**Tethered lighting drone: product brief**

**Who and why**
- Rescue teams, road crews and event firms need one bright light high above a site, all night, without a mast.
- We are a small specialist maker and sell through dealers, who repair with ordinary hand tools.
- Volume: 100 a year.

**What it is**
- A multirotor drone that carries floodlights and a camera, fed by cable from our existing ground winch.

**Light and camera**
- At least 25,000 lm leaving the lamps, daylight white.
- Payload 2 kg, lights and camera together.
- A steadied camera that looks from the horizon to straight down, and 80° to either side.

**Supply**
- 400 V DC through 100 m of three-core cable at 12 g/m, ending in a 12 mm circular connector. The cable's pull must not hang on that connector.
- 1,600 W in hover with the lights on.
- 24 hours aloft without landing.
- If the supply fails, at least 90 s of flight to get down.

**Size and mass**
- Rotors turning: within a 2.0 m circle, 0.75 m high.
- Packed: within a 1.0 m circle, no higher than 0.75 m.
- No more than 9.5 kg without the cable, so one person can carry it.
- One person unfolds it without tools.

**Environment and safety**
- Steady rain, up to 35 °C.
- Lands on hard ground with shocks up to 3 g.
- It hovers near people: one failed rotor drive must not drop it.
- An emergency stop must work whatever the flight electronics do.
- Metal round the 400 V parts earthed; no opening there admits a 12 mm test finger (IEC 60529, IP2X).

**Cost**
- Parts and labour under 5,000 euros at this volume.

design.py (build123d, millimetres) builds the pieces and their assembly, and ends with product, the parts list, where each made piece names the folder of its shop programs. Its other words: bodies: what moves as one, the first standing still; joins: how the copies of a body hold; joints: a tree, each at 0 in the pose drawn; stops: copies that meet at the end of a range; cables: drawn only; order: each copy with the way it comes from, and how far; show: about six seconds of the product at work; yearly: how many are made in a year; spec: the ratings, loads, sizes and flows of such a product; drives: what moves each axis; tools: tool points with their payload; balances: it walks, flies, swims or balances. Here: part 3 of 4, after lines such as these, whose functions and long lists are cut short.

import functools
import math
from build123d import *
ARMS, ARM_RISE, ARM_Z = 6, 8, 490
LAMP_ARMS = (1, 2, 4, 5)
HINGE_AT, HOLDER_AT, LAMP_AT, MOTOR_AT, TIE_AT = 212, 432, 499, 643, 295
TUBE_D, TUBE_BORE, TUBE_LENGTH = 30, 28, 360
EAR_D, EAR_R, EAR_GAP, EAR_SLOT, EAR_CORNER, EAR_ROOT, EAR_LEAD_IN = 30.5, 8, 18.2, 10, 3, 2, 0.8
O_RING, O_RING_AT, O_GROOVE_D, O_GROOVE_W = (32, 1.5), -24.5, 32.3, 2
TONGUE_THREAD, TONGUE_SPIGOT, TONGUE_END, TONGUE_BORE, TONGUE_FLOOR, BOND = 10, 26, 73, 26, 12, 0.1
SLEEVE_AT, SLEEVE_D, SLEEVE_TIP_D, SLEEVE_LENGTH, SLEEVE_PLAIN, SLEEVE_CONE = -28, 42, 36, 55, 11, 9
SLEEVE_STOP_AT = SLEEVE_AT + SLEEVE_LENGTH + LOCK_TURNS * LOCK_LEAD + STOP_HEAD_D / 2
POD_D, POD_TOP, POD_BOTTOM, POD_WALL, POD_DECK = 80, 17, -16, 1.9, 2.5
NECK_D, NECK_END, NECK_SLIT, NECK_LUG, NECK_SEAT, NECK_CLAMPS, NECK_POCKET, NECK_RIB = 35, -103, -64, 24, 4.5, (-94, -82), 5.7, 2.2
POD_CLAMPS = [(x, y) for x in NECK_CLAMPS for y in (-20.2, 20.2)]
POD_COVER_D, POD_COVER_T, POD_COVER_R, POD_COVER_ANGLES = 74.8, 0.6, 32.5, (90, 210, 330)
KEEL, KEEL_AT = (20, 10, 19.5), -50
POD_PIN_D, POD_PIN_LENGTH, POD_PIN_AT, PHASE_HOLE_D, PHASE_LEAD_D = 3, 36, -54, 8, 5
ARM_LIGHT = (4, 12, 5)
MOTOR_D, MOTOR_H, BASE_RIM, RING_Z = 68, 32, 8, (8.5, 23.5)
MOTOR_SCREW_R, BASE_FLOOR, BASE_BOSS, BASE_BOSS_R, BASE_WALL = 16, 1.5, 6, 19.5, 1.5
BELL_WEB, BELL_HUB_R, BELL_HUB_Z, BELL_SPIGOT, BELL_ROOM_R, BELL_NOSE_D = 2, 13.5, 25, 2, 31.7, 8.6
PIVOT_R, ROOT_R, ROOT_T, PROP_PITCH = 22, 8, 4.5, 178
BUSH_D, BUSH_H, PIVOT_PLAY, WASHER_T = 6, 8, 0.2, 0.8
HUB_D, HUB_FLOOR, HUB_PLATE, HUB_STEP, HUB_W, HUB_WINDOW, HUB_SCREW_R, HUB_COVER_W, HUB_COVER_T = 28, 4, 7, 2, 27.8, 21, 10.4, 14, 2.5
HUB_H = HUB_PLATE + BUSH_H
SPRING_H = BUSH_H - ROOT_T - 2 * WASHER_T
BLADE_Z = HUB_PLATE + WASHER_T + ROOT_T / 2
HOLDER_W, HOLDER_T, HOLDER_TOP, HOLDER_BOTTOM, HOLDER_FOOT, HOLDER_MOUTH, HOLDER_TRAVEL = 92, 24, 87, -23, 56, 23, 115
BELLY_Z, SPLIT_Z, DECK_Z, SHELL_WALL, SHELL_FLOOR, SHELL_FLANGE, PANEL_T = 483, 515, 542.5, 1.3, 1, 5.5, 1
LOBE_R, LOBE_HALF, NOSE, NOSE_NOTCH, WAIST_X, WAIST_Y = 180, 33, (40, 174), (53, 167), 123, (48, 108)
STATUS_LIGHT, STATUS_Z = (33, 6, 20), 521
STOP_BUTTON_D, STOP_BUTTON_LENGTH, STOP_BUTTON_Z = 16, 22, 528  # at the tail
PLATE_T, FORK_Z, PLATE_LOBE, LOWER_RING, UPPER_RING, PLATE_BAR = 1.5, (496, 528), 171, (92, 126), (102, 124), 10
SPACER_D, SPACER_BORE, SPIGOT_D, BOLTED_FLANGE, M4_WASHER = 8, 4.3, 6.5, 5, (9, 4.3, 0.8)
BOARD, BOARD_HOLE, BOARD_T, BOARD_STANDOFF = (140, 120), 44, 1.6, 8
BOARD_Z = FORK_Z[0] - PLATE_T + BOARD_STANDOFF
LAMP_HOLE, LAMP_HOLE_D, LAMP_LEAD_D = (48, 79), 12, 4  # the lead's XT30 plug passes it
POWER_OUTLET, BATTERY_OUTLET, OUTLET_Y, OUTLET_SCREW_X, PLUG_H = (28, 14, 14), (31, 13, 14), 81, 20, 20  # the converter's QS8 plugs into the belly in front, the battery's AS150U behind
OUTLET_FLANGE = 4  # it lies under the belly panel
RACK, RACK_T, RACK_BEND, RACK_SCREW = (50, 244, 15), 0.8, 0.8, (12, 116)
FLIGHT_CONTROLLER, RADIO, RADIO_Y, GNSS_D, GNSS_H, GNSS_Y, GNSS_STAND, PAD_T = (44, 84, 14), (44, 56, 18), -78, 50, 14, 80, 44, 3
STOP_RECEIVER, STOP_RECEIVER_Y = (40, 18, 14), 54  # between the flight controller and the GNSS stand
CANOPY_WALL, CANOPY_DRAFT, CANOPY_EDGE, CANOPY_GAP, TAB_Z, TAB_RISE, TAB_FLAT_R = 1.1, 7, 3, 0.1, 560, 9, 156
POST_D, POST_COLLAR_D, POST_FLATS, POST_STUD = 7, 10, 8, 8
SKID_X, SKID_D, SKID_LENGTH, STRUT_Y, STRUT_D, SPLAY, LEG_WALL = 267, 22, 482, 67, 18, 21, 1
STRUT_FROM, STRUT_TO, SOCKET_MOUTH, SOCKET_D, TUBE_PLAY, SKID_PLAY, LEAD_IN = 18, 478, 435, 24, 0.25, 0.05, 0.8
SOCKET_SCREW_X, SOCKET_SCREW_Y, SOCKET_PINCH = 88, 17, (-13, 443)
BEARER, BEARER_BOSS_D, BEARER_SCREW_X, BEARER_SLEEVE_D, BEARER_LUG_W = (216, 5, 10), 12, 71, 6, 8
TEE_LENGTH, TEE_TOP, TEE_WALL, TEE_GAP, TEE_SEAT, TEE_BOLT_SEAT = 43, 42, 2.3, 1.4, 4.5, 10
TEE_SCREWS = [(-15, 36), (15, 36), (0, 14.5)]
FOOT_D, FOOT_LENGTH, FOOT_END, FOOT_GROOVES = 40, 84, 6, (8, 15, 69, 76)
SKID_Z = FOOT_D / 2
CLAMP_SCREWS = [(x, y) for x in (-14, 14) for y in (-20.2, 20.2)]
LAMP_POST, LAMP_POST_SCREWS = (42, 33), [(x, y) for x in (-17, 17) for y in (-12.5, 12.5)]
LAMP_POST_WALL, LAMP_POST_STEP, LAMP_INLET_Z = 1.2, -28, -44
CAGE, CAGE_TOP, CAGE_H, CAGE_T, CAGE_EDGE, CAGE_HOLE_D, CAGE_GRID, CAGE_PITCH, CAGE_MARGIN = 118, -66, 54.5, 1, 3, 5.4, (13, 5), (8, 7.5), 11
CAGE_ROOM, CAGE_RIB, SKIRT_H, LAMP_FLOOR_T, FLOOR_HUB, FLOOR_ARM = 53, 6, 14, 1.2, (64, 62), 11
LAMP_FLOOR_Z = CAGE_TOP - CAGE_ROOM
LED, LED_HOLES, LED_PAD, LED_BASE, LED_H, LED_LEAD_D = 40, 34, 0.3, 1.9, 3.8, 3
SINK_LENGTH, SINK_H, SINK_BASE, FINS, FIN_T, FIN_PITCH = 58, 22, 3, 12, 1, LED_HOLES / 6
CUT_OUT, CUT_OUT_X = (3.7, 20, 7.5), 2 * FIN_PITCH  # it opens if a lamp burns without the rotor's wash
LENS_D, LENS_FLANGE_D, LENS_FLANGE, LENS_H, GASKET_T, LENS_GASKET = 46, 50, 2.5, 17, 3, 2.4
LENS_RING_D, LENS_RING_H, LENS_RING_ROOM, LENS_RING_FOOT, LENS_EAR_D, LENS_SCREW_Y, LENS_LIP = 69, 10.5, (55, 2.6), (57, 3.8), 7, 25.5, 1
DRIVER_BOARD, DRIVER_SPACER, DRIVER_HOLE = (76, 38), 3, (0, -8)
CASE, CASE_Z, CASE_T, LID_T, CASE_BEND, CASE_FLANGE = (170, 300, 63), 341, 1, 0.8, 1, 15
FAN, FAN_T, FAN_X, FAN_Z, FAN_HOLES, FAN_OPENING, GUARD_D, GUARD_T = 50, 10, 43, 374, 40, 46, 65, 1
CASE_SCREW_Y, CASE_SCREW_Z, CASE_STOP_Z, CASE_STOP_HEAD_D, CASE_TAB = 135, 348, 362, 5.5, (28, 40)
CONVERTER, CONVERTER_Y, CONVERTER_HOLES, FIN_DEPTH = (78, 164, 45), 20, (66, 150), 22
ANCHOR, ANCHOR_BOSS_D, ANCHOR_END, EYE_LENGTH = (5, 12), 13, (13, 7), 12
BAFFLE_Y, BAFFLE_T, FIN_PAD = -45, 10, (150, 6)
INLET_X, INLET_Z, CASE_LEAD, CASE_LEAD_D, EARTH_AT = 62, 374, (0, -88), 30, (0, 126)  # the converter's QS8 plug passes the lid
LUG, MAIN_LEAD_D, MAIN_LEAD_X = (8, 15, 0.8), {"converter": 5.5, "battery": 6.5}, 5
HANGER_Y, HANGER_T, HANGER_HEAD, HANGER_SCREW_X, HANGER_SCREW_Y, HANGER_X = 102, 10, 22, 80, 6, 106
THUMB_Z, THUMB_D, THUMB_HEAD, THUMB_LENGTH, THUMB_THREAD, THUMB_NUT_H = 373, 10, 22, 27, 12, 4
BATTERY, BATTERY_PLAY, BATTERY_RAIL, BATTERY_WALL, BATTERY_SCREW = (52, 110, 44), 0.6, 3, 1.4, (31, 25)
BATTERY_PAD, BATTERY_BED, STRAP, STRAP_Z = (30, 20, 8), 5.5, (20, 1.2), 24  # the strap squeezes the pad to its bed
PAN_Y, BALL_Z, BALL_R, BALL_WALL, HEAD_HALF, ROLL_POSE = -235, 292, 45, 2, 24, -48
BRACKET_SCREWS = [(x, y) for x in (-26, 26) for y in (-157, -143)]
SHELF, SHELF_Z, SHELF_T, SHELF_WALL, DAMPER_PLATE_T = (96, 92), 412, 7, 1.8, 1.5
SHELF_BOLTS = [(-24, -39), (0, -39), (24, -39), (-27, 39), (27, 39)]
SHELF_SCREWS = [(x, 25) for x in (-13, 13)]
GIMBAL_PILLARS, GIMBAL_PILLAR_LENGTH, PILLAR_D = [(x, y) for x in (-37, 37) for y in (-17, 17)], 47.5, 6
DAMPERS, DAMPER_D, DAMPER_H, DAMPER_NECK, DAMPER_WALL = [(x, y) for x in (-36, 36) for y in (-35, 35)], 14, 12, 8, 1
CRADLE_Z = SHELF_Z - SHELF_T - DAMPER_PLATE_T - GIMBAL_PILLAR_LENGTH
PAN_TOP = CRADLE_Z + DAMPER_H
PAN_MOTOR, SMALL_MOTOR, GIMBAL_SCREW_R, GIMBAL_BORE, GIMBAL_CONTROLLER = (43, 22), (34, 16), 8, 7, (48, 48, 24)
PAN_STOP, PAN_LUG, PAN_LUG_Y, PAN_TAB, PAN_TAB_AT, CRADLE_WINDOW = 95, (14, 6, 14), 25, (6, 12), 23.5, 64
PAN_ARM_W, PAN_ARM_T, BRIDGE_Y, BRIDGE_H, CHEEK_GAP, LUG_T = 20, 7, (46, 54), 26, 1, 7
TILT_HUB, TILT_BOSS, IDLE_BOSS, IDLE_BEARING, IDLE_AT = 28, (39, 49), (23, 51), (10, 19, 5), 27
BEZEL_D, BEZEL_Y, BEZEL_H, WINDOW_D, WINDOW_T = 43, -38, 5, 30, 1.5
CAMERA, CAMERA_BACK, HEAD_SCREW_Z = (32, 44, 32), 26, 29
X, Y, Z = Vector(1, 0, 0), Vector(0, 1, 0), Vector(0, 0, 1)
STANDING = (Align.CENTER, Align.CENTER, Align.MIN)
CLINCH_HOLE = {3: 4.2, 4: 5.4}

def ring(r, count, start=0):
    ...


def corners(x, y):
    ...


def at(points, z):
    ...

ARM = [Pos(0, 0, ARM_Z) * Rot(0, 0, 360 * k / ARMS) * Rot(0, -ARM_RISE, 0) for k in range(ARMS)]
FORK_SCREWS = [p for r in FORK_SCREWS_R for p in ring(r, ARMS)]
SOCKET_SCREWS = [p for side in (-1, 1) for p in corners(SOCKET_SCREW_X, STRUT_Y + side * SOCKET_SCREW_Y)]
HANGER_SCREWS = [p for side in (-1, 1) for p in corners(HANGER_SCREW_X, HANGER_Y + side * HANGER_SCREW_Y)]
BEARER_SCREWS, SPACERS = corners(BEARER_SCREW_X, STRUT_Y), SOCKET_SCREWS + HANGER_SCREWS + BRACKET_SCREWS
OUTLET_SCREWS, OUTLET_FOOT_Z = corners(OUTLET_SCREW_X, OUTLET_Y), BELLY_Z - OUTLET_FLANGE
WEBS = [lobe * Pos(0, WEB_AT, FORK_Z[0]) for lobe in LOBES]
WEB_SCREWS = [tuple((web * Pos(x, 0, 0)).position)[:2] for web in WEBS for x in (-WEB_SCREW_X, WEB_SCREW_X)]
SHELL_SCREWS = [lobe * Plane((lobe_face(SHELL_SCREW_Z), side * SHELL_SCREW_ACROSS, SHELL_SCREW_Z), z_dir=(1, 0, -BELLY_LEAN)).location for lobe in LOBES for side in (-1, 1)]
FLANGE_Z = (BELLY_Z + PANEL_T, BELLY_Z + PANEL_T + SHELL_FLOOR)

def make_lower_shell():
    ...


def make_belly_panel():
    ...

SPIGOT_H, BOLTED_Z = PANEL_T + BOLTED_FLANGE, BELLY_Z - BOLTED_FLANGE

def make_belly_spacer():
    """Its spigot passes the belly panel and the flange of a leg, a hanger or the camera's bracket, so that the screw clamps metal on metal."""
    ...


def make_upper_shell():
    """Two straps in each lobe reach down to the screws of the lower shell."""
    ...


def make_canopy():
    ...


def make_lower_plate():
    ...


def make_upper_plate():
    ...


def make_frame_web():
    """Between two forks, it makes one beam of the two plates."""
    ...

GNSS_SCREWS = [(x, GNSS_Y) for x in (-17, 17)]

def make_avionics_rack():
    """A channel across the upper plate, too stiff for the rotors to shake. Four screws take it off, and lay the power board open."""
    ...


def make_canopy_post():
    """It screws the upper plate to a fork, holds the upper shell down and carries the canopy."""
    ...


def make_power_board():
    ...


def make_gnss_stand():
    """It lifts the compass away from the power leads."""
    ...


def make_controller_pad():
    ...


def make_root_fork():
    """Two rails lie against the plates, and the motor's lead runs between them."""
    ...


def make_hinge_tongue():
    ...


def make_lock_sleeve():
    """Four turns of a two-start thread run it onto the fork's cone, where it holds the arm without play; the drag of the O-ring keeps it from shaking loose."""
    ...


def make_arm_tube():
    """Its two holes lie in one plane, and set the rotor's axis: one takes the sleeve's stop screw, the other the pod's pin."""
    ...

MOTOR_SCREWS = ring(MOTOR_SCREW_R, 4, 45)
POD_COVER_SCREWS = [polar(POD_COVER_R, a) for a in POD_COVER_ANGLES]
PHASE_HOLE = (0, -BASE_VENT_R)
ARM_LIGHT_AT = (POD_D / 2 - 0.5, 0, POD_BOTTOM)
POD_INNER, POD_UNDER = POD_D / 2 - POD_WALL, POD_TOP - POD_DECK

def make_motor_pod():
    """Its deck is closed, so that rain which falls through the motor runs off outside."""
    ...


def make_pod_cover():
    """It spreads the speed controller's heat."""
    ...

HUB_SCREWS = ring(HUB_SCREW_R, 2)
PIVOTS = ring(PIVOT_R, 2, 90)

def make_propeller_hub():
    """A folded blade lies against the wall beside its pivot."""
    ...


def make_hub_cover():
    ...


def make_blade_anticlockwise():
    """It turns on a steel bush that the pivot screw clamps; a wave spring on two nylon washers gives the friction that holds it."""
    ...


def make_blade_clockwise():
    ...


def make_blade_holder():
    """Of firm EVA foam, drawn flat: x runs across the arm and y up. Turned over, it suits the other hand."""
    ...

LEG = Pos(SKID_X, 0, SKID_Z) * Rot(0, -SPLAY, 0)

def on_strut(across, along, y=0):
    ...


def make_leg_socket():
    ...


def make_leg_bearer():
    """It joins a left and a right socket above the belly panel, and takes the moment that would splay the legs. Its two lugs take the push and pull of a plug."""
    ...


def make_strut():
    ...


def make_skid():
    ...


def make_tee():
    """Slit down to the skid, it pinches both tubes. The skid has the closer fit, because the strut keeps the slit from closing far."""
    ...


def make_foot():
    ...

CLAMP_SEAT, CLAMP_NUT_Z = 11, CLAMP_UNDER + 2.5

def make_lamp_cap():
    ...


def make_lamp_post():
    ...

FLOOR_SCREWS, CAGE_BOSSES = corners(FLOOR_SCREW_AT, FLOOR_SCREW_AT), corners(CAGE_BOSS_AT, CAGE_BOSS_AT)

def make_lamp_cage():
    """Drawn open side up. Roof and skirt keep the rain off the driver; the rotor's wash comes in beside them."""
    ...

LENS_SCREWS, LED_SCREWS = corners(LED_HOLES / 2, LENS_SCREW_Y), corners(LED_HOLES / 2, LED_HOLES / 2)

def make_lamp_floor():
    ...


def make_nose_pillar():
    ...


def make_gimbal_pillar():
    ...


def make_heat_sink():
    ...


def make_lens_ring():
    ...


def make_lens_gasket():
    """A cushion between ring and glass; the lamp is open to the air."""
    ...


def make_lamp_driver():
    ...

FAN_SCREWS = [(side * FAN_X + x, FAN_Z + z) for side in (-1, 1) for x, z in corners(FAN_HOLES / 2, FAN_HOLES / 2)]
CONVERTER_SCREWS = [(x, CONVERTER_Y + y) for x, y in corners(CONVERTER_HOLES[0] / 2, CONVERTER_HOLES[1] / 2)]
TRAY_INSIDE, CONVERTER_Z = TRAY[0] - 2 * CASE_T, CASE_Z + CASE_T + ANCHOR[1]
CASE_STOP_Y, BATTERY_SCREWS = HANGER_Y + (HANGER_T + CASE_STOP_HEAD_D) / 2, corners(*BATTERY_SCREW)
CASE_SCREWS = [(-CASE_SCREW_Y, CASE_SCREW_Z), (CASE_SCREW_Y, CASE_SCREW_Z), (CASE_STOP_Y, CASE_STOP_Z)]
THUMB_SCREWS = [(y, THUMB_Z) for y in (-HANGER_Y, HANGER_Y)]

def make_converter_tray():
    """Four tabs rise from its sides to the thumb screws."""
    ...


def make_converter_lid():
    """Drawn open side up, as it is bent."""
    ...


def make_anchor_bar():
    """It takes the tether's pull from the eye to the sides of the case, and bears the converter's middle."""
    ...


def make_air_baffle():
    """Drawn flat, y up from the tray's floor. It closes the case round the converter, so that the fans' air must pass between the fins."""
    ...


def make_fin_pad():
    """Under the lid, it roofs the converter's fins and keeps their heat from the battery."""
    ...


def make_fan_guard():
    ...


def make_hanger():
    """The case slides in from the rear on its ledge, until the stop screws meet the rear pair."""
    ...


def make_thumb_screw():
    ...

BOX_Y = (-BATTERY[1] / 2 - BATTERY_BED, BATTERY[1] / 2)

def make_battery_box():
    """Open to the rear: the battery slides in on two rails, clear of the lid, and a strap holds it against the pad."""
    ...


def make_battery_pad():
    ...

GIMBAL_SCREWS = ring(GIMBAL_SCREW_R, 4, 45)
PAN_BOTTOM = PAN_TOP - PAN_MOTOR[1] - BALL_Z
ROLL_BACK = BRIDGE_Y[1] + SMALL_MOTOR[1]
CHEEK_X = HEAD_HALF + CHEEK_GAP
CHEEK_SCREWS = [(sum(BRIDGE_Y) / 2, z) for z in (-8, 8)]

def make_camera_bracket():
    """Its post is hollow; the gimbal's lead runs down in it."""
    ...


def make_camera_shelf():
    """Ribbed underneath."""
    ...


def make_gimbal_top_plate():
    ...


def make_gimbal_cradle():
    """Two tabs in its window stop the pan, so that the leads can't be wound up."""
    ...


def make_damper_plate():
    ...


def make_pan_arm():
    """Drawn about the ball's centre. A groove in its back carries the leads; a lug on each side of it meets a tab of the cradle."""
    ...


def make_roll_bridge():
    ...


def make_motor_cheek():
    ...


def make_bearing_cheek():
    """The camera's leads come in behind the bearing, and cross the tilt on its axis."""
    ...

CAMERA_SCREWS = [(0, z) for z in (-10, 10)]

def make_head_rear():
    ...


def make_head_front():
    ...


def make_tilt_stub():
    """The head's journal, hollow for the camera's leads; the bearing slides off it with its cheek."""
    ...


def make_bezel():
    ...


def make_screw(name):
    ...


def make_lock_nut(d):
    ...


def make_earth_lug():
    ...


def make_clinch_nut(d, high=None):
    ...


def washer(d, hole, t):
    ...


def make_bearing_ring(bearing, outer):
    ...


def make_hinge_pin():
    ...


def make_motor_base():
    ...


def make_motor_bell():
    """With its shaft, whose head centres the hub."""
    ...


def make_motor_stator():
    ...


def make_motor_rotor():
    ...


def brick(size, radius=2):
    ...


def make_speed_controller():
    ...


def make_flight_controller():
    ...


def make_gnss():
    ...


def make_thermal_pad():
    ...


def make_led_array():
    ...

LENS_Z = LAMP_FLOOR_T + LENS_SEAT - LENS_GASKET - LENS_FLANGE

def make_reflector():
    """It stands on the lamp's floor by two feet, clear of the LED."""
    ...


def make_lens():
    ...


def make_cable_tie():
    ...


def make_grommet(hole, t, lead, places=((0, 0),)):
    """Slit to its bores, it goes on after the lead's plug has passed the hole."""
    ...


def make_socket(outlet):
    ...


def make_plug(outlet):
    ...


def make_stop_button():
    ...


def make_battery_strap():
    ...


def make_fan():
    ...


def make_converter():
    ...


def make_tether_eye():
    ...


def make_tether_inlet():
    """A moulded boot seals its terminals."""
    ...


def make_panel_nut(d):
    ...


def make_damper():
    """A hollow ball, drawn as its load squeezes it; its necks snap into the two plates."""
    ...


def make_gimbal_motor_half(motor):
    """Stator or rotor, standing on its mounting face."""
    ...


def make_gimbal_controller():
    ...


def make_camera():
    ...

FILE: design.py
# ---------------------------------------------------------------- places

HINGE = [arm * Pos(HINGE_AT, 0, 0) for arm in ARM]
POD = [arm * Pos(MOTOR_AT, 0, 0) for arm in ARM]
MOTOR = [pod * Pos(0, 0, POD_TOP) for pod in POD]
HUB = [motor * Pos(0, 0, MOTOR_H) for motor in MOTOR]
LAMP = [ARM[k] * Pos(LAMP_AT, 0, 0) for k in LAMP_ARMS]
FLIP = Rot(180, 0, 0)
LIGHT = [lamp * Pos(0, 0, LAMP_FLOOR_Z) * FLIP for lamp in LAMP]
DRIVER = [lamp * Pos(0, 0, CAGE_TOP - CAGE_T - DRIVER_SPACER) * FLIP for lamp in LAMP]
SIDES = [Rot(0, 0, 0), Rot(0, 0, 180)]
LEGS = [side * Pos(0, y, 0) for side in SIDES for y in (-STRUT_Y, STRUT_Y)]
HANGERS = [side * Pos(0, y, 0) for side in SIDES for y in (-HANGER_Y, HANGER_Y)]
MOUNT, BALL = Pos(0, PAN_Y, 0), Pos(0, PAN_Y, BALL_Z)
YOKE = BALL * Rot(0, ROLL_POSE, 0)
UPPER_Z, LID_Z, CASE_FRONT = FORK_Z[1] + PLATE_T, CASE_Z + CASE[2], -CASE[1] / 2
RACK_Z, WASHER_Z = UPPER_Z + RACK_T, BOLTED_Z - M4_WASHER[2]
TOP_PLATE_Z = SHELF_Z - SHELF_T - DAMPER_PLATE_T
EARTH = [Pos(*EARTH_AT, CASE_Z + CASE_T), Pos(*EARTH_AT, LID_Z - LID_T) * FLIP]  # the paint is masked round both, and where the inlet, eye, converter and fan guards are screwed on


def facing(point, way):
    """A place whose z points that way: a screw's head is on that side."""
    return Plane(Vector(point), z_dir=way).location


def placed(frames, points, way=Z):
    return [frame * facing(point, way) for frame in frames for point in points]


def on_case(screws, x, way=1):
    """Places on the right side of the converter's case, then on its left."""
    return [facing((side * x, y, z), X * side * way) for side in (1, -1) for y, z in screws]


HERE = [Pos(0, 0, 0)]
# Every screw that goes into metal without a lock nut gets thread locker.
STANDARD = {
    "Fork screw": "ISO7380 M4x8", "Belly screw": "ISO7380 M4x22", "Bracket screw": "ISO4762 M3x25", "Shell screw": "TAPPING 2.2x6.5", "Board screw": "ISO7380 M3x6",
    "Web screw": "TAPPING 2.9x9.5", "Rack screw": "ISO7380 M3x5", "Stand screw": "TAPPING 2.9x9.5", "Canopy screw": "ISO7380 M3x8", "Sleeve stop": "ISO4762 M2.5x4",
    "Pod screw": "ISO4762 M3x14", "Cover screw": "TAPPING 2.2x6.5", "Motor screw": "ISO7380 M3x8", "Hub screw": "ISO7380 M3x10", "Pivot screw": "ISO7380 M4x16",
    "Socket screw": "ISO4762 M3x16", "Tee screw": "ISO7380 M3x14", "Tee bolt": "ISO7380 M3x25", "Clamp screw": "ISO4762 M3x25", "Driver screw": "TAPPING 2.9x13",
    "Floor screw": "TAPPING 2.9x9.5", "LED screw": "ISO7380 M3x6", "Lens screw": "ISO7380 M3x10", "Case screw": "ISO7380 M3x5", "Case stop": "ISO4762 M3x5",
    "Anchor screw": "ISO7380 M3x10", "Earth screw": "ISO7380 M4x8", "Fan screw": "ISO7380 M3x16", "Converter screw": "ISO7380 M3x20", "Battery screw": "TAPPING 2.9x9.5",
    "Shelf screw": "TAPPING 2.9x13", "Shelf bolt": "ISO4762 M3x18", "Pillar screw": "ISO4762 M3x16", "Cradle screw": "ISO7380 M3x8",
    "Pan screw": "ISO4762 M2.5x6", "Gimbal screw": "ISO4762 M2.5x8", "Cheek screw": "TAPPING 2.9x16", "Head screw": "TAPPING 2.2x9.5",
    "Bearer screw": "ISO7380 M4x16", "Outlet screw": "ISO7380 M3x16", "Nose screw": "ISO7380 M3x6",
}


def copies(piece, places):
    return [place * piece for place in places]


def screws(name, places):
    return copies(make_screw(STANDARD[name]), places)


if __name__ == "__main__":
    nut, small_half = make_lock_nut(3), make_gimbal_motor_half(SMALL_MOTOR)
    blades = [[hub * Pos(x, y, BLADE_Z) * Rot(0, 0, 180) for hub in HUB[hand::2] for x, y in PIVOTS] for hand in (0, 1)]
    tees = [leg * LEG for leg in LEGS]
    tilt_seat = -TILT_HUB - SMALL_MOTOR[1]
    assembly = Compound(children=[
        Pos(0, 0, FORK_Z[0] - PLATE_T) * make_lower_plate(),  # Lower plate-1
        Pos(0, 0, FORK_Z[1]) * make_upper_plate(),  # Upper plate-1
        *copies(make_frame_web(), WEBS),  # Frame web
        *screws("Web screw", placed(HERE, at(WEB_SCREWS, FORK_Z[0] - PLATE_T), -Z) + placed(HERE, at(WEB_SCREWS, UPPER_Z))),  # Web screw
        Pos(0, 0, 0) * make_lower_shell(),  # Lower shell-1
        *copies(make_belly_spacer(), placed(HERE, at(SPACERS, FLANGE_Z[0]))),  # Belly spacer
        *copies(make_leg_bearer(), placed(SIDES, [(0, STRUT_Y, FLANGE_Z[0])])),  # Leg bearer
        Pos(0, 0, BELLY_Z) * make_belly_panel(),  # Belly panel-1
        Pos(0, 0, 0) * make_upper_shell(),  # Upper shell-1
        Pos(0, 0, 0) * make_canopy(),  # Canopy-1
        *copies(make_root_fork(), HINGE),  # Root fork
        *screws("Fork screw", placed(HERE, at(FORK_SCREWS, FORK_Z[0] - PLATE_T), -Z) + placed(HERE, at(FORK_SCREWS[:ARMS], UPPER_Z))),  # Fork screw
        *copies(make_canopy_post(), placed(HERE, at(FORK_SCREWS[ARMS:], UPPER_Z))),  # Canopy post
        *screws("Canopy screw", placed(HERE, at(FORK_SCREWS[ARMS:], TAB_Z))),  # Canopy screw
        *screws("Shell screw", SHELL_SCREWS),  # Shell screw
        *copies(make_clinch_nut(4), placed(HERE, at(SOCKET_SCREWS + HANGER_SCREWS, FORK_Z[0]))),  # Belly nut
        *copies(washer(*M4_WASHER), placed(HERE, at(SOCKET_SCREWS + HANGER_SCREWS + BEARER_SCREWS, WASHER_Z))),  # Belly washer
        *screws("Belly screw", placed(HERE, at(SOCKET_SCREWS + HANGER_SCREWS, WASHER_Z), -Z)),  # Belly screw
        *copies(washer(BEARER_SLEEVE_D, SPACER_BORE, SPIGOT_H), placed(HERE, at(BEARER_SCREWS, BOLTED_Z))),  # Bearer sleeve
        *screws("Bearer screw", placed(HERE, at(BEARER_SCREWS, WASHER_Z), -Z)),  # Bearer screw
        *copies(make_nose_pillar(), placed(HERE, at(BRACKET_SCREWS, FORK_Z[0]))),  # Nose pillar
        *screws("Nose screw", placed(HERE, at(BRACKET_SCREWS, UPPER_Z))),  # Nose screw
        *copies(washer(CLINCH_HOLE[3], 3, BOARD_STANDOFF), placed(HERE, at(corners(BOARD_HOLE, BOARD_HOLE), FORK_Z[0] - PLATE_T))),  # Board standoff
        Pos(0, 0, BOARD_Z) * make_power_board(),  # Power board-1
        *screws("Board screw", placed(HERE, at(corners(BOARD_HOLE, BOARD_HOLE), BOARD_Z + BOARD_T))),  # Board screw
        *copies(make_clinch_nut(3), placed(HERE, at(corners(*RACK_SCREW), FORK_Z[1]), -Z)),  # Rack nut
        Pos(0, 0, UPPER_Z) * make_avionics_rack(),  # Avionics rack-1
        *screws("Rack screw", placed(HERE, at(corners(*RACK_SCREW), RACK_Z))),  # Rack screw
        Pos(0, 0, RACK_Z) * make_controller_pad(),  # Controller pad-1
        Pos(0, 0, RACK_Z + PAD_T) * make_flight_controller(),  # Flight controller-1
        Pos(0, RADIO_Y, RACK_Z) * brick(RADIO, 3),  # Radio-1
        Pos(0, STOP_RECEIVER_Y, RACK_Z) * brick(STOP_RECEIVER),  # Stop receiver-1
        Pos(0, GNSS_Y, RACK_Z) * make_gnss_stand(),  # GNSS stand-1
        *screws("Stand screw", placed(HERE, at(GNSS_SCREWS, UPPER_Z), -Z)),  # Stand screw
        Pos(0, GNSS_Y, RACK_Z + GNSS_STAND) * make_gnss(),  # GNSS receiver-1
        facing((0, NOSE[1], STOP_BUTTON_Z), Y) * make_stop_button(),  # Stop button-1
        facing((0, NOSE[1] - SHELL_WALL, STOP_BUTTON_Z), -Y) * make_panel_nut(STOP_BUTTON_D),  # Button nut-1
        Pos(0, 2 - NOSE[1], STATUS_Z - STATUS_LIGHT[2] / 2 + 0.15) * brick(STATUS_LIGHT, 1),  # Status light-1
        Pos(0, -OUTLET_Y, OUTLET_FOOT_Z) * make_socket(POWER_OUTLET),  # Power socket-1
        Pos(0, OUTLET_Y, OUTLET_FOOT_Z) * make_socket(BATTERY_OUTLET),  # Battery socket-1
        *screws("Outlet screw", placed(HERE, at(OUTLET_SCREWS, FLANGE_Z[0] + BEARER[2]))),  # Outlet screw
        Pos(0, -OUTLET_Y, OUTLET_FOOT_Z) * make_plug(POWER_OUTLET),  # Power plug-1
        Pos(0, OUTLET_Y, OUTLET_FOOT_Z) * make_plug(BATTERY_OUTLET),  # Battery plug-1
        *copies(make_grommet(LAMP_HOLE_D, PANEL_T, LAMP_LEAD_D), placed(HERE, at(corners(*LAMP_HOLE), BELLY_Z))),  # Lamp grommet
        *copies(make_leg_socket(), LEGS),  # Leg socket
        *screws("Socket screw", placed(LEGS, [on_strut(*SOCKET_PINCH, -6)], -Y)),  # Socket screw
        *copies(nut, placed(LEGS, [on_strut(*SOCKET_PINCH, 6)], Y)),  # Socket nut
        *copies(make_strut(), [tee * Pos(0, 0, STRUT_FROM) for tee in tees]),  # Strut
        *copies(make_tee(), tees),  # Tee
        *screws("Tee screw", placed(tees, [(TEE_SEAT, y, z) for y, z in TEE_SCREWS[:2]], X)),  # Tee screw
        *screws("Tee bolt", placed(tees, [(TEE_BOLT_SEAT, *TEE_SCREWS[2])], X)),  # Tee bolt
        *copies(nut, placed(tees, [*[(-TEE_SEAT, y, z) for y, z in TEE_SCREWS[:2]], (-TEE_BOLT_SEAT, *TEE_SCREWS[2])], -X)),  # Tee nut
        *copies(make_skid(), placed(SIDES, [(SKID_X, -SKID_LENGTH / 2, SKID_Z)], Y)),  # Skid
        *copies(make_foot(), [side * facing((SKID_X, end * (SKID_LENGTH / 2 + FOOT_END), SKID_Z), Y * -end) for side in SIDES for end in (-1, 1)]),  # Foot
        *copies(make_hinge_pin(), [hinge * facing((0, side * (EAR_SLOT / 2 + 0.1), 0), Y * side) for hinge in HINGE for side in (-1, 1)]),  # Hinge pin
        *copies(Torus(sum(O_RING) / 2, O_RING[1] / 2), placed(HINGE, [(O_RING_AT, 0, 0)], X)),  # Lock ring
        *copies(make_hinge_tongue(), HINGE),  # Hinge tongue
        *copies(make_lock_sleeve(), [hinge * Pos(SLEEVE_AT, 0, 0) for hinge in HINGE]),  # Lock sleeve
        *copies(make_arm_tube(), [hinge * Pos(TONGUE_SPIGOT, 0, 0) for hinge in HINGE]),  # Arm tube
        *screws("Sleeve stop", placed(HINGE, [(SLEEVE_STOP_AT, 0, -TUBE_D / 2)], -Z)),  # Sleeve stop
        *copies(make_motor_pod(), POD),  # Motor pod

        *copies(washer(POD_PIN_D, 1.8, POD_PIN_LENGTH), placed(POD, [(POD_PIN_AT, 0, 0.5 - KEEL[2])])),  # Pod pin
        *copies(make_grommet(PHASE_HOLE_D, POD_DECK, PHASE_LEAD_D), placed(POD, [(*PHASE_HOLE, POD_UNDER)])),  # Pod grommet
        *screws("Pod screw", placed(POD, at(POD_CLAMPS, NECK_SEAT))),  # Pod screw
        *copies(nut, [pod * Pos(x, y, -NECK_SEAT) * FLIP * Rot(0, 0, 90) for pod in POD for x, y in POD_CLAMPS]),  # Pod nut
        *copies(make_pod_cover(), [pod * Pos(0, 0, POD_BOTTOM) for pod in POD]),  # Pod cover
        *screws("Cover screw", placed(POD, at(POD_COVER_SCREWS, POD_BOTTOM), -Z)),  # Cover screw
        *copies(make_speed_controller(), [pod * Pos(0, 0, POD_BOTTOM + POD_COVER_T) for pod in POD]),  # Speed controller
        *copies(brick(ARM_LIGHT, 0.5), [pod * Pos(ARM_LIGHT_AT) for pod in POD]),  # Arm light
        *copies(make_motor_base(), MOTOR),  # Motor base
        *screws("Motor screw", placed(MOTOR, at(MOTOR_SCREWS, -POD_DECK), -Z)),  # Motor screw
        *copies(make_motor_stator(), MOTOR),  # Motor stator
        *copies(make_motor_rotor(), MOTOR),  # Motor rotor
        *copies(make_motor_bell(), MOTOR),  # Motor bell
        *copies(make_propeller_hub(), HUB),  # Propeller hub
        *copies(washer(BUSH_D, 4.1, BUSH_H), placed(HUB, at(PIVOTS, HUB_PLATE))),  # Pivot bush
        *copies(washer(12, 6.4, WASHER_T), placed(HUB, at(PIVOTS, HUB_PLATE) + at(PIVOTS, HUB_PLATE + WASHER_T + ROOT_T))),  # Blade washer
        *copies(washer(10, 7, SPRING_H), placed(HUB, at(PIVOTS, HUB_H - SPRING_H))),  # Blade spring
        *copies(make_blade_anticlockwise(), blades[0]),  # Anticlockwise blade
        *copies(make_blade_clockwise(), blades[1]),  # Clockwise blade
        *copies(make_hub_cover(), [hub * Pos(0, 0, HUB_H) for hub in HUB]),  # Hub cover
        *screws("Hub screw", placed(HUB, at(HUB_SCREWS, HUB_FLOOR))),  # Hub screw
        *screws("Pivot screw", placed(HUB, at(PIVOTS, HUB_H + HUB_COVER_T))),  # Pivot screw
        *copies(make_blade_holder(), [arm * Pos(HOLDER_AT, 0, 0) * SIDES[k % 2] * Plane.YZ.offset(-HOLDER_T / 2).location for k, arm in enumerate(ARM)]),  # Blade holder
        *copies(make_lamp_cap(), LAMP),  # Lamp cap
        *copies(make_lamp_post(), LAMP),  # Lamp post
        *copies(make_grommet(LAMP_HOLE_D, LAMP_POST_WALL, LAMP_LEAD_D), placed(LAMP, [(-LAMP_POST[0] / 2, 0, LAMP_INLET_Z)], X)),  # Post grommet
        *screws("Clamp screw", placed(LAMP, at(CLAMP_SCREWS, CLAMP_SEAT))),  # Clamp screw
        *copies(nut, placed(LAMP, at(CLAMP_SCREWS, CLAMP_NUT_Z), -Z)),  # Clamp nut
        *copies(make_lamp_cage(), [lamp * Pos(0, 0, CAGE_TOP) * FLIP for lamp in LAMP]),  # Lamp cage
        *copies(make_lamp_driver(), DRIVER),  # Lamp driver
        *screws("Driver screw", placed(DRIVER, at(LAMP_POST_SCREWS, BOARD_T))),  # Driver screw
        *copies(make_gimbal_pillar(), placed([MOUNT], at(GIMBAL_PILLARS, CRADLE_Z))),  # Gimbal pillar
        *copies(make_lamp_floor(), LIGHT),  # Lamp floor
        *screws("Floor screw", placed(LIGHT, at(FLOOR_SCREWS, LAMP_FLOOR_T))),  # Floor screw
        *copies(make_heat_sink(), [light * FLIP for light in LIGHT]),  # Heat sink
        *copies(brick(CUT_OUT, 1), placed(LIGHT, [(CUT_OUT_X, 0, -SINK_BASE - CUT_OUT[2])])),  # Cut-out
        *copies(make_thermal_pad(), LIGHT),  # Thermal pad
        *copies(make_led_array(), LIGHT),  # LED array
        *screws("LED screw", placed(LIGHT, at(LED_SCREWS, LED_BASE))),  # LED screw
        *copies(make_reflector(), LIGHT),  # Reflector
        *copies(make_lens(), [light * Pos(0, 0, LENS_Z) for light in LIGHT]),  # Lens
        *copies(make_lens_gasket(), [light * Pos(0, 0, LENS_Z + LENS_FLANGE) for light in LIGHT]),  # Lens gasket
        *copies(make_lens_ring(), [light * Pos(0, 0, LAMP_FLOOR_T) for light in LIGHT]),  # Lens ring
        *screws("Lens screw", placed(LIGHT, at(LENS_SCREWS, LAMP_FLOOR_T + LENS_RING_FOOT[1]))),  # Lens screw
        *copies(make_cable_tie(), [ARM[k] * Pos(TIE_AT, 0, 0) for k in LAMP_ARMS]),  # Cable tie
        *copies(make_hanger(), HANGERS),  # Hanger
        *copies(make_thumb_screw(), on_case(THUMB_SCREWS, HANGER_X)),  # Thumb screw
        *copies(make_clinch_nut(4, THUMB_NUT_H), on_case(THUMB_SCREWS, TRAY_INSIDE / 2, -1)),  # Thumb nut
        Pos(0, 0, CASE_Z) * make_converter_tray(),  # Converter tray-1
        Pos(0, 0, LID_Z) * Rot(0, 180, 0) * make_converter_lid(),  # Converter lid-1
        *screws("Case screw", on_case(CASE_SCREWS[:2], CASE[0] / 2)),  # Case screw
        *screws("Case stop", on_case(CASE_SCREWS[2:], CASE[0] / 2)),  # Case stop
        *copies(make_clinch_nut(3), on_case(CASE_SCREWS, TRAY_INSIDE / 2, -1)),  # Case nut
        Pos(0, 0, CASE_Z + CASE_T) * make_anchor_bar(),  # Anchor bar-1
        *screws("Anchor screw", on_case([(0, CASE_SCREW_Z)], CASE[0] / 2)),  # Anchor screw
        Pos(*EARTH_AT, CASE_Z) * Cylinder(2, 10, align=STANDING),  # Earth stud-1
        *screws("Earth screw", placed(HERE, [(*EARTH_AT, LID_Z)])),  # Earth screw
        *copies(make_earth_lug(), EARTH),  # Earth lug
        *copies(make_lock_nut(4), [stud * Pos(0, 0, LUG[2]) for stud in EARTH]),  # Earth nut
        *copies(washer(6, 3.2, ANCHOR[1]), placed(HERE, at(CONVERTER_SCREWS, CASE_Z + CASE_T))),  # Converter spacer
        Pos(0, CONVERTER_Y, CONVERTER_Z) * make_converter(),  # Converter-1
        *screws("Converter screw", placed(HERE, at(CONVERTER_SCREWS, CASE_Z), -Z)),  # Converter screw
        Pos(0, BAFFLE_Y + BAFFLE_T, CASE_Z + CASE_T) * Rot(90, 0, 0) * make_air_baffle(),  # Air baffle-1
        Pos(0, 0, LID_Z - LID_T - FIN_PAD[1]) * make_fin_pad(),  # Fin pad-1
        Pos(0, 0, CASE_Z) * FLIP * make_tether_eye(),  # Tether eye-1
        facing((INLET_X, -CASE_FRONT, INLET_Z), Y) * make_tether_inlet(),  # Tether inlet-1
        facing((INLET_X, -CASE_FRONT - CASE_T, INLET_Z), -Y) * make_panel_nut(12),  # Inlet nut-1
        *copies(make_fan(), [Pos(x, CASE_FRONT + CASE_T, FAN_Z) * Rot(-90, 0, 0) for x in (-FAN_X, FAN_X)]),  # Fan
        *copies(make_fan_guard(), [Pos(x, CASE_FRONT, FAN_Z) * Rot(90, 0, 0) for x in (-FAN_X, FAN_X)]),  # Fan guard
        *screws("Fan screw", placed(HERE, [(x, CASE_FRONT - GUARD_T, z) for x, z in FAN_SCREWS], -Y)),  # Fan screw
        *copies(nut, placed(HERE, [(x, CASE_FRONT + CASE_T + FAN_T, z) for x, z in FAN_SCREWS], Y)),  # Fan nut
        Pos(*CASE_LEAD, LID_Z - LID_T) * make_grommet(CASE_LEAD_D, LID_T, MAIN_LEAD_D["converter"], ring(MAIN_LEAD_X, 2)),  # Lid grommet-1
        Pos(0, 0, LID_Z + BATTERY_RAIL) * brick(BATTERY, 3),  # Battery-1
        Pos(0, BOX_Y[0], LID_Z + BATTERY_RAIL + BATTERY[2] / 2) * Rot(-90, 0, 0) * make_battery_pad(),  # Battery pad-1
        Pos(0, 0, LID_Z + STRAP_Z) * make_battery_strap(),  # Battery strap-1
        Pos(0, 0, LID_Z) * make_battery_box(),  # Battery box-1
        *screws("Battery screw", placed(HERE, at(BATTERY_SCREWS, LID_Z - LID_T), -Z)),  # Battery screw
        Pos(0, 0, 0) * make_camera_bracket(),  # Camera bracket-1
        *copies(washer(M4_WASHER[0], 3.2, M4_WASHER[2]), placed(HERE, at(BRACKET_SCREWS, WASHER_Z))),  # Bracket washer
        *screws("Bracket screw", placed(HERE, at(BRACKET_SCREWS, WASHER_Z), -Z)),  # Bracket screw
        MOUNT * Pos(0, 0, SHELF_Z - SHELF_T) * make_camera_shelf(),  # Camera shelf-1
        *screws("Shelf screw", placed([MOUNT], at(SHELF_SCREWS, SHELF_Z - SHELF_T + 3), -Z)),  # Shelf screw
        MOUNT * Pos(0, 0, TOP_PLATE_Z) * make_gimbal_top_plate(),  # Gimbal top plate-1
        *screws("Shelf bolt", placed([MOUNT], at(SHELF_BOLTS, TOP_PLATE_Z), -Z)),  # Shelf bolt
        *copies(nut, placed([MOUNT], at(SHELF_BOLTS, SHELF_Z))),  # Shelf nut
        *screws("Pillar screw", placed([MOUNT], at(GIMBAL_PILLARS, SHELF_Z))),  # Pillar screw
        MOUNT * Pos(0, 0, CRADLE_Z - DAMPER_PLATE_T) * make_gimbal_cradle(),  # Gimbal cradle-1
        *screws("Cradle screw", placed([MOUNT], at(GIMBAL_PILLARS, CRADLE_Z - DAMPER_PLATE_T), -Z)),  # Cradle screw
        *copies(make_damper(), placed([MOUNT], at(DAMPERS, CRADLE_Z))),  # Damper
        MOUNT * Pos(0, 0, PAN_TOP) * make_damper_plate(),  # Damper plate-1
        MOUNT * Pos(0, 0, PAN_TOP + DAMPER_PLATE_T) * make_gimbal_controller(),  # Gimbal controller-1
        MOUNT * Pos(0, 0, PAN_TOP) * FLIP * make_gimbal_motor_half(PAN_MOTOR),  # Pan stator-1
        *screws("Pan screw", placed([MOUNT], at(GIMBAL_SCREWS, PAN_TOP + DAMPER_PLATE_T))),  # Pan screw
        BALL * Pos(0, 0, PAN_BOTTOM) * make_gimbal_motor_half(PAN_MOTOR),  # Pan rotor-1
        BALL * make_pan_arm(),  # Pan arm-1
        BALL * Pos(0, ROLL_BACK, 0) * Rot(90, 0, 0) * small_half,  # Roll stator-1
        YOKE * Pos(0, BRIDGE_Y[1], 0) * Rot(-90, 0, 0) * small_half,  # Roll rotor-1
        YOKE * make_roll_bridge(),  # Roll bridge-1
        YOKE * make_motor_cheek(),  # Motor cheek-1
        YOKE * make_bearing_cheek(),  # Bearing cheek-1
        *screws("Cheek screw", [YOKE * facing((side * (CHEEK_X + LUG_T), y, z), X * side) for side in (-1, 1) for y, z in CHEEK_SCREWS]),  # Cheek screw
        YOKE * Pos(tilt_seat, 0, 0) * Rot(0, 90, 0) * small_half,  # Tilt stator-1
        YOKE * Pos(-TILT_HUB, 0, 0) * Rot(0, -90, 0) * small_half,  # Tilt rotor-1
        YOKE * facing((IDLE_AT, 0, 0), X) * make_bearing_ring(IDLE_BEARING, True),  # Tilt bearing outer-1
        YOKE * facing((IDLE_AT, 0, 0), X) * make_bearing_ring(IDLE_BEARING, False),  # Tilt bearing inner-1
        YOKE * facing((IDLE_AT, 0, 0), X) * make_tilt_stub(),  # Tilt stub-1
        YOKE * make_head_rear(),  # Head rear-1
        YOKE * make_head_front(),  # Head front-1
        *screws("Head screw", placed([YOKE], [(0, 3, z) for z in (-HEAD_SCREW_Z, HEAD_SCREW_Z)], Y)),  # Head screw
        YOKE * make_camera(),  # Camera-1
        YOKE * facing((0, BEZEL_Y, 0), -Y) * make_bezel(),  # Bezel-1
        YOKE * facing((0, BEZEL_Y, 0), -Y) * brick((WINDOW_D, WINDOW_D, WINDOW_T), WINDOW_D / 2 - 0.01),  # Window-1
        *screws("Gimbal screw", placed([BALL], at(GIMBAL_SCREWS, PAN_BOTTOM - 4), -Z)),  # Gimbal screw
        *screws("Gimbal screw", placed([BALL], [(x, ROLL_BACK + 4, z) for x, z in GIMBAL_SCREWS], Y)),  # Gimbal screw
        *screws("Gimbal screw", placed([YOKE], [(x, BRIDGE_Y[0] + 4, z) for x, z in GIMBAL_SCREWS], -Y)),  # Gimbal screw
        *screws("Gimbal screw", placed([YOKE], [(tilt_seat - 2.5, y, z) for y, z in GIMBAL_SCREWS], -X)),  # Gimbal screw
        *screws("Gimbal screw", placed([YOKE], [(4 - TILT_HUB, y, z) for y, z in GIMBAL_SCREWS], X)),  # Gimbal screw
        *screws("Gimbal screw", placed([YOKE], [(x, CAMERA_BACK + 4, z) for x, z in CAMERA_SCREWS], Y)),  # Gimbal screw
    ])


# ---------------------------------------------------------------- product

ALUMINIUM, STRONG, SHEET = "aluminium 6061-T6", "aluminium 7075-T6", "aluminium 5052-H32"
BLACK, GREY, ANODISED = "#151515 plastic", "#38383a plastic", "#121212 anodised"


def made(name, material, finish, **more):
    return {name: {"folder": name.lower().replace(" ", "_"), "material": material, "finish": finish, **more}}


def bought(name, what, finish, grams, **more):
    return {name: {"bought": what, "finish": finish, "grams": grams, **more}}


def thread(d, pitch, start, end, male=False):
    return {"male": male, "d": d, "pitch": pitch, "from": list(start), "to": list(end)}


def tapped_holes(d, pitch, points, z, depth):
    return [thread(d, pitch, (x, y, z), (x, y, z + depth)) for x, y in points]


ROTOR_MOTOR = "balanced outrunner motor 6007, 24 slots, 28 poles, 260 rpm/V, 25 V 900 W peak"
BLADE = "carbon folding blade 22 x 7 inch, {}, with a bushed root, sold as a balanced pair, for 6500 rpm"
GIMBAL_THREADS = tapped_holes(2.5, 0.45, GIMBAL_SCREWS, 0, 6.5)
OUTLET_THREADS = tapped_holes(3, 0.5, ring(OUTLET_SCREW_X, 2), 0, OUTLET_FLANGE)
PIECES = {
    **made("Lower plate", ALUMINIUM, ANODISED), **made("Upper plate", ALUMINIUM, ANODISED),
    **made("Lower shell", "ASA", BLACK), **made("Upper shell", "ASA", "#202022 plastic"), **made("Canopy", "ASA", "#eeeeec plastic"),
    **made("Belly panel", "ASA", BLACK), **made("Belly spacer", ALUMINIUM, "aluminium"), **made("Nose pillar", ALUMINIUM, ANODISED), **made("Root fork", ALUMINIUM, ANODISED),
    **made("Frame web", "PA12", BLACK), **made("Avionics rack", SHEET, "aluminium"),
    **made("Canopy post", STRONG, "aluminium", threads=[thread(4, 0.7, (0, 0, -1.5), (0, 0, -POST_STUD), True)]),
    **made("Hinge tongue", ALUMINIUM, ANODISED), **made("Lock sleeve", "acetal (POM)", "#121212 plastic"),
    **made("Power board", "FR4", "green plastic"), **made("Lamp driver", "FR4", "green plastic"),
    **made("Controller pad", "foam", "dark grey foam"), **made("GNSS stand", "PA12", BLACK),
    **made("Leg socket", "PA12", BLACK), **made("Tee", "PA12", BLACK), **made("Leg bearer", STRONG, "aluminium"),
    **made("Foot", "foam", "#2b2b2c rubber"), **made("Motor pod", "PA6-GF30", "#0e0e0e plastic"), **made("Pod cover", SHEET, ANODISED),
    **made("Propeller hub", ALUMINIUM, ANODISED), **made("Hub cover", ALUMINIUM, ANODISED),
    **made("Blade holder", "foam", "#232323 rubber"), **made("Lamp cap", "PA12", BLACK), **made("Lamp post", "PA12", BLACK),
    **made("Lamp cage", "PA12", BLACK), **made("Lamp floor", SHEET, ANODISED), **made("Heat sink", "aluminium 6063-T6", "aluminium"),
    **made("Lens ring", ALUMINIUM, "aluminium"), **made("Lens gasket", "silicone", "white rubber"),
    **made("Hanger", "PA12", GREY), **made("Thumb screw", STRONG, ANODISED, threads=[thread(4, 0.7, (0, 0, -THUMB_LENGTH), (0, 0, THUMB_THREAD - THUMB_LENGTH), True)]),
    **made("Converter tray", SHEET, "#48484c paint"), **made("Converter lid", SHEET, "#48484c paint"), **made("Fan guard", SHEET, "aluminium"),
    **made("Anchor bar", ALUMINIUM, "aluminium"), **made("Air baffle", "foam", "dark grey foam"), **made("Fin pad", "foam", "dark grey foam"),
    **made("Battery box", "PA12", BLACK), **made("Battery pad", "foam", "dark grey foam"),
    **made("Camera bracket", "PA12", GREY), **made("Camera shelf", "ASA", GREY), **made("Gimbal top plate", SHEET, ANODISED), **made("Gimbal cradle", SHEET, ANODISED),
    **made("Damper plate", SHEET, ANODISED), **made("Gimbal pillar", ALUMINIUM, ANODISED), **made("Pan arm", "PA12", BLACK), **made("Roll bridge", "PA12", BLACK), **made("Motor cheek", "PA12", BLACK),
    **made("Bearing cheek", "PA12", BLACK), **made("Head rear", "PA12", BLACK), **made("Head front", "PA12", BLACK), **made("Tilt stub", ALUMINIUM, "aluminium"), **made("Bezel", ALUMINIUM, ANODISED),
    **{name: {"bought": size} for name, size in STANDARD.items()},
    **{name: {"bought": STANDARD[name], "finish": "blackened steel"} for name in ("Pivot screw", "Sleeve stop", "Floor screw", "Gimbal screw", "Cheek screw", "Cover screw")},
    **{f"{name} nut": {"bought": "ISO10511 M3"} for name in ("Socket", "Tee", "Pod", "Clamp", "Shelf", "Fan")},
    "Case nut": {"bought": "CLINCH M3"}, "Rack nut": {"bought": "CLINCH M3"}, "Belly nut": {"bought": "CLINCH M4"}, "Belly washer": {"bought": "ISO7089 M4"},
    "Board standoff": {"bought": "STANDOFF M3x8"}, "Lock ring": {"bought": "ORING 32x1.5"}, "Earth stud": {"bought": "STUD M4x10"}, "Earth nut": {"bought": "ISO10511 M4"},
    "Tilt bearing outer": {"bought": "BEARING 6800"}, "Tilt bearing inner": {"bought": "BEARING 6800"},
    **bought("Arm tube", "woven carbon tube 30 x 28 x 360, cut and cross-drilled to order", "#262628 plastic", 50, material="carbon fibre"),
    **bought("Strut", "woven carbon tube 18 x 16 x 460", "#141415 plastic", 37, material="carbon fibre"),
    **bought("Skid", "woven carbon tube 22 x 20 x 482", "#141415 plastic", 48, material="carbon fibre"),
    **bought("Hinge pin", "hardened dowel pin 4 m6 x 10, ISO 8734", "steel", 1, material="bearing steel 100Cr6"),
    **bought("Pod pin", "spring pin 3 x 36, ISO 8752", "blackened steel", 1.3, material="spring steel"),
    **bought("Bearer sleeve", "aluminium spacer 6 x 4.3 x 6", "aluminium", 0.22, material=ALUMINIUM),
    **bought("Bracket washer", "large washer M3, ISO 7093", "zinc steel", 0.35, material="steel"),
    **bought("Converter spacer", "aluminium spacer 6 x 3.2 x 12", "aluminium", 0.65, material=ALUMINIUM),
    **bought("Thumb nut", "self-clinching lock nut M4 with a nylon insert", "zinc steel", 1, material="steel", threads=[thread(4, 0.7, (0, 0, -0.9), (0, 0, THUMB_NUT_H))]),
    **bought("Anticlockwise blade", BLADE.format("anticlockwise"), "#3c3c3e plastic", 19, material="carbon fibre"),
    **bought("Clockwise blade", BLADE.format("clockwise"), "#3c3c3e plastic", 19, material="carbon fibre"),
    **bought("Pivot bush", "stainless spacer 6 x 4.1 x 8", "stainless steel", 0.95, material="stainless steel 304"),
    **bought("Blade spring", "crest-to-crest wave spring 10 x 7, free height 4, 18 N/mm", "stainless steel", 0.25, material="spring steel"),
    **bought("Blade washer", "nylon washer 6.4 x 12 x 0.8", "white plastic", 0.07, material="PA6"),
    **bought("Motor stator", ROTOR_MOTOR, "copper", 92),
    **bought("Motor rotor", ROTOR_MOTOR, "blackened steel", 54),
    **bought("Motor base", ROTOR_MOTOR, "aluminium", 26, threads=tapped_holes(3, 0.5, MOTOR_SCREWS, 0, BASE_BOSS)),
    **bought("Motor bell", ROTOR_MOTOR, "aluminium", 23, threads=tapped_holes(3, 0.5, HUB_SCREWS, MOTOR_H, BELL_HUB_Z - MOTOR_H)),
    **bought("Speed controller", "potted sensorless speed controller 35 V 40 A, with 5 V output and current telemetry", "#1c3c8c plastic", 26),
    **bought("Arm light", "navigation LED module 5 V 0.3 W", "white plastic", 1),
    **bought("Status light", "status LED module 5 V 0.5 W", "#4a4a4e plastic", 5),
    **bought("Flight controller", "flight controller with damped gyros and accelerometers, and barometer, 5 V 2.5 W", "#d8641c plastic", 50),
    **bought("Radio", "radio receiver and video link with a switched output, 12 V 6 W", GREY, 60),
    **bought("Stop receiver", "radio stop receiver 12 to 30 V 0.5 W on a band of its own, with a break contact that opens only on command, and hand transmitter", BLACK, 15),
    **bought("GNSS receiver", "satellite receiver with compass 5 V 0.5 W", BLACK, 32),
    **bought("Stop button", "latching stop button 16 mm, one break contact, IP67", "#c01818 plastic", 8, threads=[thread(STOP_BUTTON_D, 1, (0, 0, 0), (0, 0, -12), True)]),
    **bought("Button nut", "panel nut M16 x 1", BLACK, 0.5, material="PA6", threads=[thread(STOP_BUTTON_D, 1, (0, 0, 0), (0, 0, 3))]),
    **bought("Power socket", "panel socket QS8 with M3 inserts, 110 A continuous", BLACK, 18, material="PA6", threads=OUTLET_THREADS),
    **bought("Power plug", "cable plug QS8, 110 A continuous", BLACK, 15, material="PA6"),
    **bought("Battery socket", "anti-spark panel socket AS150U with signal pins and M3 inserts, 150 A", BLACK, 14, material="PA6", threads=OUTLET_THREADS),
    **bought("Battery plug", "anti-spark cable plug AS150U with signal pins, 150 A", BLACK, 12, material="PA6"),
    **bought("Battery strap", "hook-and-loop strap 20 x 400", "black rubber", 5, material="PA6", flexible=True),
    **bought("Lid grommet", "split rubber grommet 30 mm for two 5.5 mm leads, 0.8 mm panel", "black rubber", 3.2, material="rubber"),
    **bought("Lamp grommet", "split rubber grommet 12 x 4, 1 mm panel", "black rubber", 0.6, material="rubber"),
    **bought("Post grommet", "split rubber grommet 12 x 4, 1.2 mm panel", "black rubber", 0.65, material="rubber"),
    **bought("Pod grommet", "split rubber grommet 8 x 5, 2.5 mm panel", "black rubber", 0.3, material="rubber"),
    **bought("LED array", "chip-on-board LED array 40 x 40, 5700 K, 7500 lm, 18 V 54 W", "#f4e87a plastic", 12),
    **bought("Thermal pad", "graphite thermal pad 40 x 40 x 0.3", "#55565a plastic", 0.7),
    **bought("Cut-out", "bimetal thermal cut-out 90 C, 5 A, 20 x 7.5 x 3.7", "nickel", 2),
    **bought("Reflector", "reflector collar with two feet, for a 46 mm lens", "chrome", 2),
    **bought("Lens", "pressed glass dome lens 46 mm with 50 mm flange", "clear", 44, material="glass"),
    **bought("Cable tie", "cable tie 3.6 x 150", BLACK, 0.6, material="PA6", flexible=True),
    **bought("Converter", "potted isolated tether converter 400 V to 25 V 2000 W, IP67, with constant-current limit, input fuse and heat cut-out", "aluminium", 620,
             threads=tapped_holes(3, 0.5, corners(CONVERTER_HOLES[0] / 2, CONVERTER_HOLES[1] / 2), 0, 9)),
    **bought("Tether eye", "eye bolt M6 x 12", "blackened steel", 15, material="steel", threads=[thread(6, 1, (0, 0, 0), (0, 0, -EYE_LENGTH), True)]),
    **bought("Tether inlet", "three-pin circular panel connector M12, S-coded, 630 V 12 A, IP67, with moulded lead", "nickel", 10, threads=[thread(12, 1, (0, 0, 0), (0, 0, -12), True)]),
    **bought("Inlet nut", "panel nut M12 x 1", "nickel", 2, threads=[thread(12, 1, (0, 0, 0), (0, 0, 3))]),
    **bought("Fan", "fan 50 x 50 x 10, 24 V 2 W", BLACK, 17),
    **bought("Earth lug", "ring terminal M4", "tin", 0.6, material="copper"),
    **bought("Battery", "lithium-polymer battery 6S 22.2 V 2600 mAh, 60 C, with fuse, protection and thermistor", "#22242c plastic", 400),
    **bought("Damper", "hollow silicone damper ball 14 x 13 for 8 mm holes, 1 N/mm", "black rubber", 0.8, material="silicone"),
    **bought("Gimbal controller", "three-axis gimbal controller 12 V 3 W", GREY, 30),
    **bought("Pan stator", "hollow-shaft gimbal motor 3506 with encoder, 12 V 10 W", ANODISED, 42, threads=GIMBAL_THREADS),
    **bought("Pan rotor", "hollow-shaft gimbal motor 3506 with encoder, 12 V 10 W", ANODISED, 28, threads=GIMBAL_THREADS),
    **bought("Roll stator", "hollow-shaft gimbal motor 2806 with encoder, 12 V 8 W", ANODISED, 26, threads=GIMBAL_THREADS),
    **bought("Roll rotor", "hollow-shaft gimbal motor 2806 with encoder, 12 V 8 W", ANODISED, 17, threads=GIMBAL_THREADS),
    **bought("Tilt stator", "hollow-shaft gimbal motor 2804 with encoder, 12 V 6 W", ANODISED, 23, threads=GIMBAL_THREADS),
    **bought("Tilt rotor", "hollow-shaft gimbal motor 2804 with encoder, 12 V 6 W", ANODISED, 16, threads=GIMBAL_THREADS),
    **bought("Camera", "zoom camera block with inertial sensor, 12 V 2.5 W", "#0c0c12 plastic", 85,
             threads=[thread(2.5, 0.45, (x, CAMERA_BACK, z), (x, CAMERA_BACK - 6, z)) for x, z in CAMERA_SCREWS]),
    **bought("Window", "coated glass window 30 x 1.5", "clear", 2.6, material="glass"),
}
NUMBERS = range(1, ARMS + 1)
LAMPS = range(1, len(LAMP_ARMS) + 1)


def each(piece, n, count=1):
    """The copies of a piece that belong to arm, lamp or leg n."""
    return [f"{piece}-{(n - 1) * count + i + 1}" for i in range(count)]


def every(piece, count):
    return each(piece, 1, count)


def one(piece, n):
    return f"{piece}-{n}"


def blade(n, i):
    return each("Anticlockwise blade" if n % 2 else "Clockwise blade", (n + 1) // 2, 2)[i]


def point(frame, *local):
    return list((frame * Pos(*local)).position)


def way(frame, local):
    return list((frame * Pos(local)).position - frame.position)


ON_ARM = {"Hinge tongue": 1, "Arm tube": 1, "Sleeve stop": 1, "Motor pod": 1, "Pod pin": 1, "Pod grommet": 1, "Pod screw": 4, "Pod nut": 4, "Pod cover": 1, "Cover screw": 3,
          "Speed controller": 1, "Arm light": 1, "Motor base": 1, "Motor screw": 4, "Motor stator": 1}
ON_ROTOR = {"Motor bell": 1, "Motor rotor": 1, "Propeller hub": 1, "Pivot bush": 2, "Blade washer": 4, "Blade spring": 2, "Hub cover": 1, "Hub screw": 2, "Pivot screw": 2}
ON_LAMP = {"Lamp cap": 1, "Lamp post": 1, "Post grommet": 1, "Clamp screw": 4, "Clamp nut": 4, "Lamp cage": 1, "Lamp driver": 1, "Driver screw": 4, "Lamp floor": 1, "Floor screw": 4,
           "Heat sink": 1, "Thermal pad": 1, "LED array": 1, "LED screw": 4, "Reflector": 1, "Lens": 1, "Lens gasket": 1, "Lens ring": 1, "Lens screw": 4, "Cut-out": 1, "Cable tie": 1}


def gathered(counts, n):
    return [copy for piece, count in counts.items() for copy in each(piece, n, count)]


def gimbal_screws(n):
    return each("Gimbal screw", n, 4)


CAMERA_FIXING = each("Gimbal screw", 11, 2)
BODIES = {
    "frame": ["Lower plate-1"],
    "pan arm": ["Pan rotor-1", "Pan arm-1", "Roll stator-1", *gimbal_screws(1), *gimbal_screws(2)],
    "yoke": ["Roll rotor-1", "Roll bridge-1", "Motor cheek-1", "Bearing cheek-1", "Tilt stator-1", "Tilt bearing outer-1", *every("Cheek screw", 4), *gimbal_screws(3), *gimbal_screws(4)],
    "camera head": ["Tilt rotor-1", "Head rear-1", "Head front-1", "Tilt stub-1", "Tilt bearing inner-1", "Camera-1", "Bezel-1", "Window-1", *every("Head screw", 2), *gimbal_screws(5), *CAMERA_FIXING],
}
JOINTS = [
    {"name": "pan", "type": "hinge", "on": "frame", "moves": "pan arm", "at": point(BALL, 0, 0, PAN_BOTTOM + PAN_MOTOR[1] / 2), "axis": [0, 0, 1], "range": [-PAN_STOP, PAN_STOP]},
    {"name": "roll", "type": "hinge", "on": "pan arm", "moves": "yoke", "at": point(BALL, 0, ROLL_BACK - SMALL_MOTOR[1] / 2, 0), "axis": [0, 1, 0], "range": [-50 - ROLL_POSE, 50 - ROLL_POSE]},
    {"name": "tilt", "type": "hinge", "on": "yoke", "moves": "camera head", "at": point(YOKE, 0, 0, 0), "axis": way(YOKE, X), "range": [-30, 120]},  # past straight down by the craft's greatest lean
]
DRIVES = [
    {"joint": "pan", "by": ["Pan stator-1", "Pan rotor-1"], "rated": 0.1, "peak": 0.16, "speed": 120},
    {"joint": "roll", "by": ["Roll stator-1", "Roll rotor-1"], "rated": 0.06, "peak": 0.1, "speed": 120},
    {"joint": "tilt", "by": ["Tilt stator-1", "Tilt rotor-1"], "rated": 0.05, "peak": 0.08, "speed": 120},
]
STOPS = [{"joint": "pan", "at": side * PAN_STOP, "between": ["Pan arm-1", "Gimbal cradle-1"]} for side in (-1, 1)]
JOINS = [
    *[[copy, "Lower plate-1", "press"] for copy in every("Belly nut", 16) + every("Board standoff", 4)],
    *[[copy, "Belly panel-1", "glue"] for copy in ["Lower shell-1", *every("Belly spacer", 20), *every("Leg bearer", 2)]],
    *[[copy, "Upper plate-1", "press"] for copy in every("Rack nut", 4)],
    *[[copy, "Converter tray-1", "press"] for copy in [*every("Case nut", 6), *every("Thumb nut", 4), "Earth stud-1"]],
    *[[copy, "Belly panel-1", "snap"] for copy in every("Lamp grommet", 4)], ["Lid grommet-1", "Converter lid-1", "snap"],
    *[[copy, plate, "snap"] for copy in every("Damper", 4) for plate in ("Damper plate-1", "Gimbal cradle-1")], ["Battery strap-1", "Battery box-1", "tie"],
    *[[f"{name} plug-1", f"{name} socket-1", "press"] for name in ("Power", "Battery")],  # held by their sprung contacts, and pulled by hand
    # These sit on double-sided tape and peel off for service
    ["Controller pad-1", "Avionics rack-1", "glue"], ["Flight controller-1", "Controller pad-1", "glue"], ["Radio-1", "Avionics rack-1", "glue"], ["Stop receiver-1", "Avionics rack-1", "glue"], ["GNSS receiver-1", "GNSS stand-1", "glue"],
    ["Gimbal controller-1", "Damper plate-1", "glue"], ["Battery pad-1", "Battery box-1", "glue"], ["Fin pad-1", "Converter lid-1", "glue"], ["Air baffle-1", "Converter tray-1", "glue"],
    # These are bonded for good
    ["Status light-1", "Upper shell-1", "glue"], ["Bezel-1", "Head front-1", "glue"], ["Window-1", "Bezel-1", "glue"],
    ["Tilt bearing outer-1", "Bearing cheek-1", "glue"], ["Tilt stub-1", "Head front-1", "glue"],
    ["Tilt bearing inner-1", "Tilt stub-1", "press"],  # a push fit
]
for n in range(1, 5):
    strut, skid = one("Strut", n), one("Skid", (n + 1) // 2)
    JOINS += [[strut, one("Leg socket", n), "clamp"], [one("Foot", n), skid, "press"], *[[one("Tee", n), held, "clamp"] for held in (strut, skid)]]
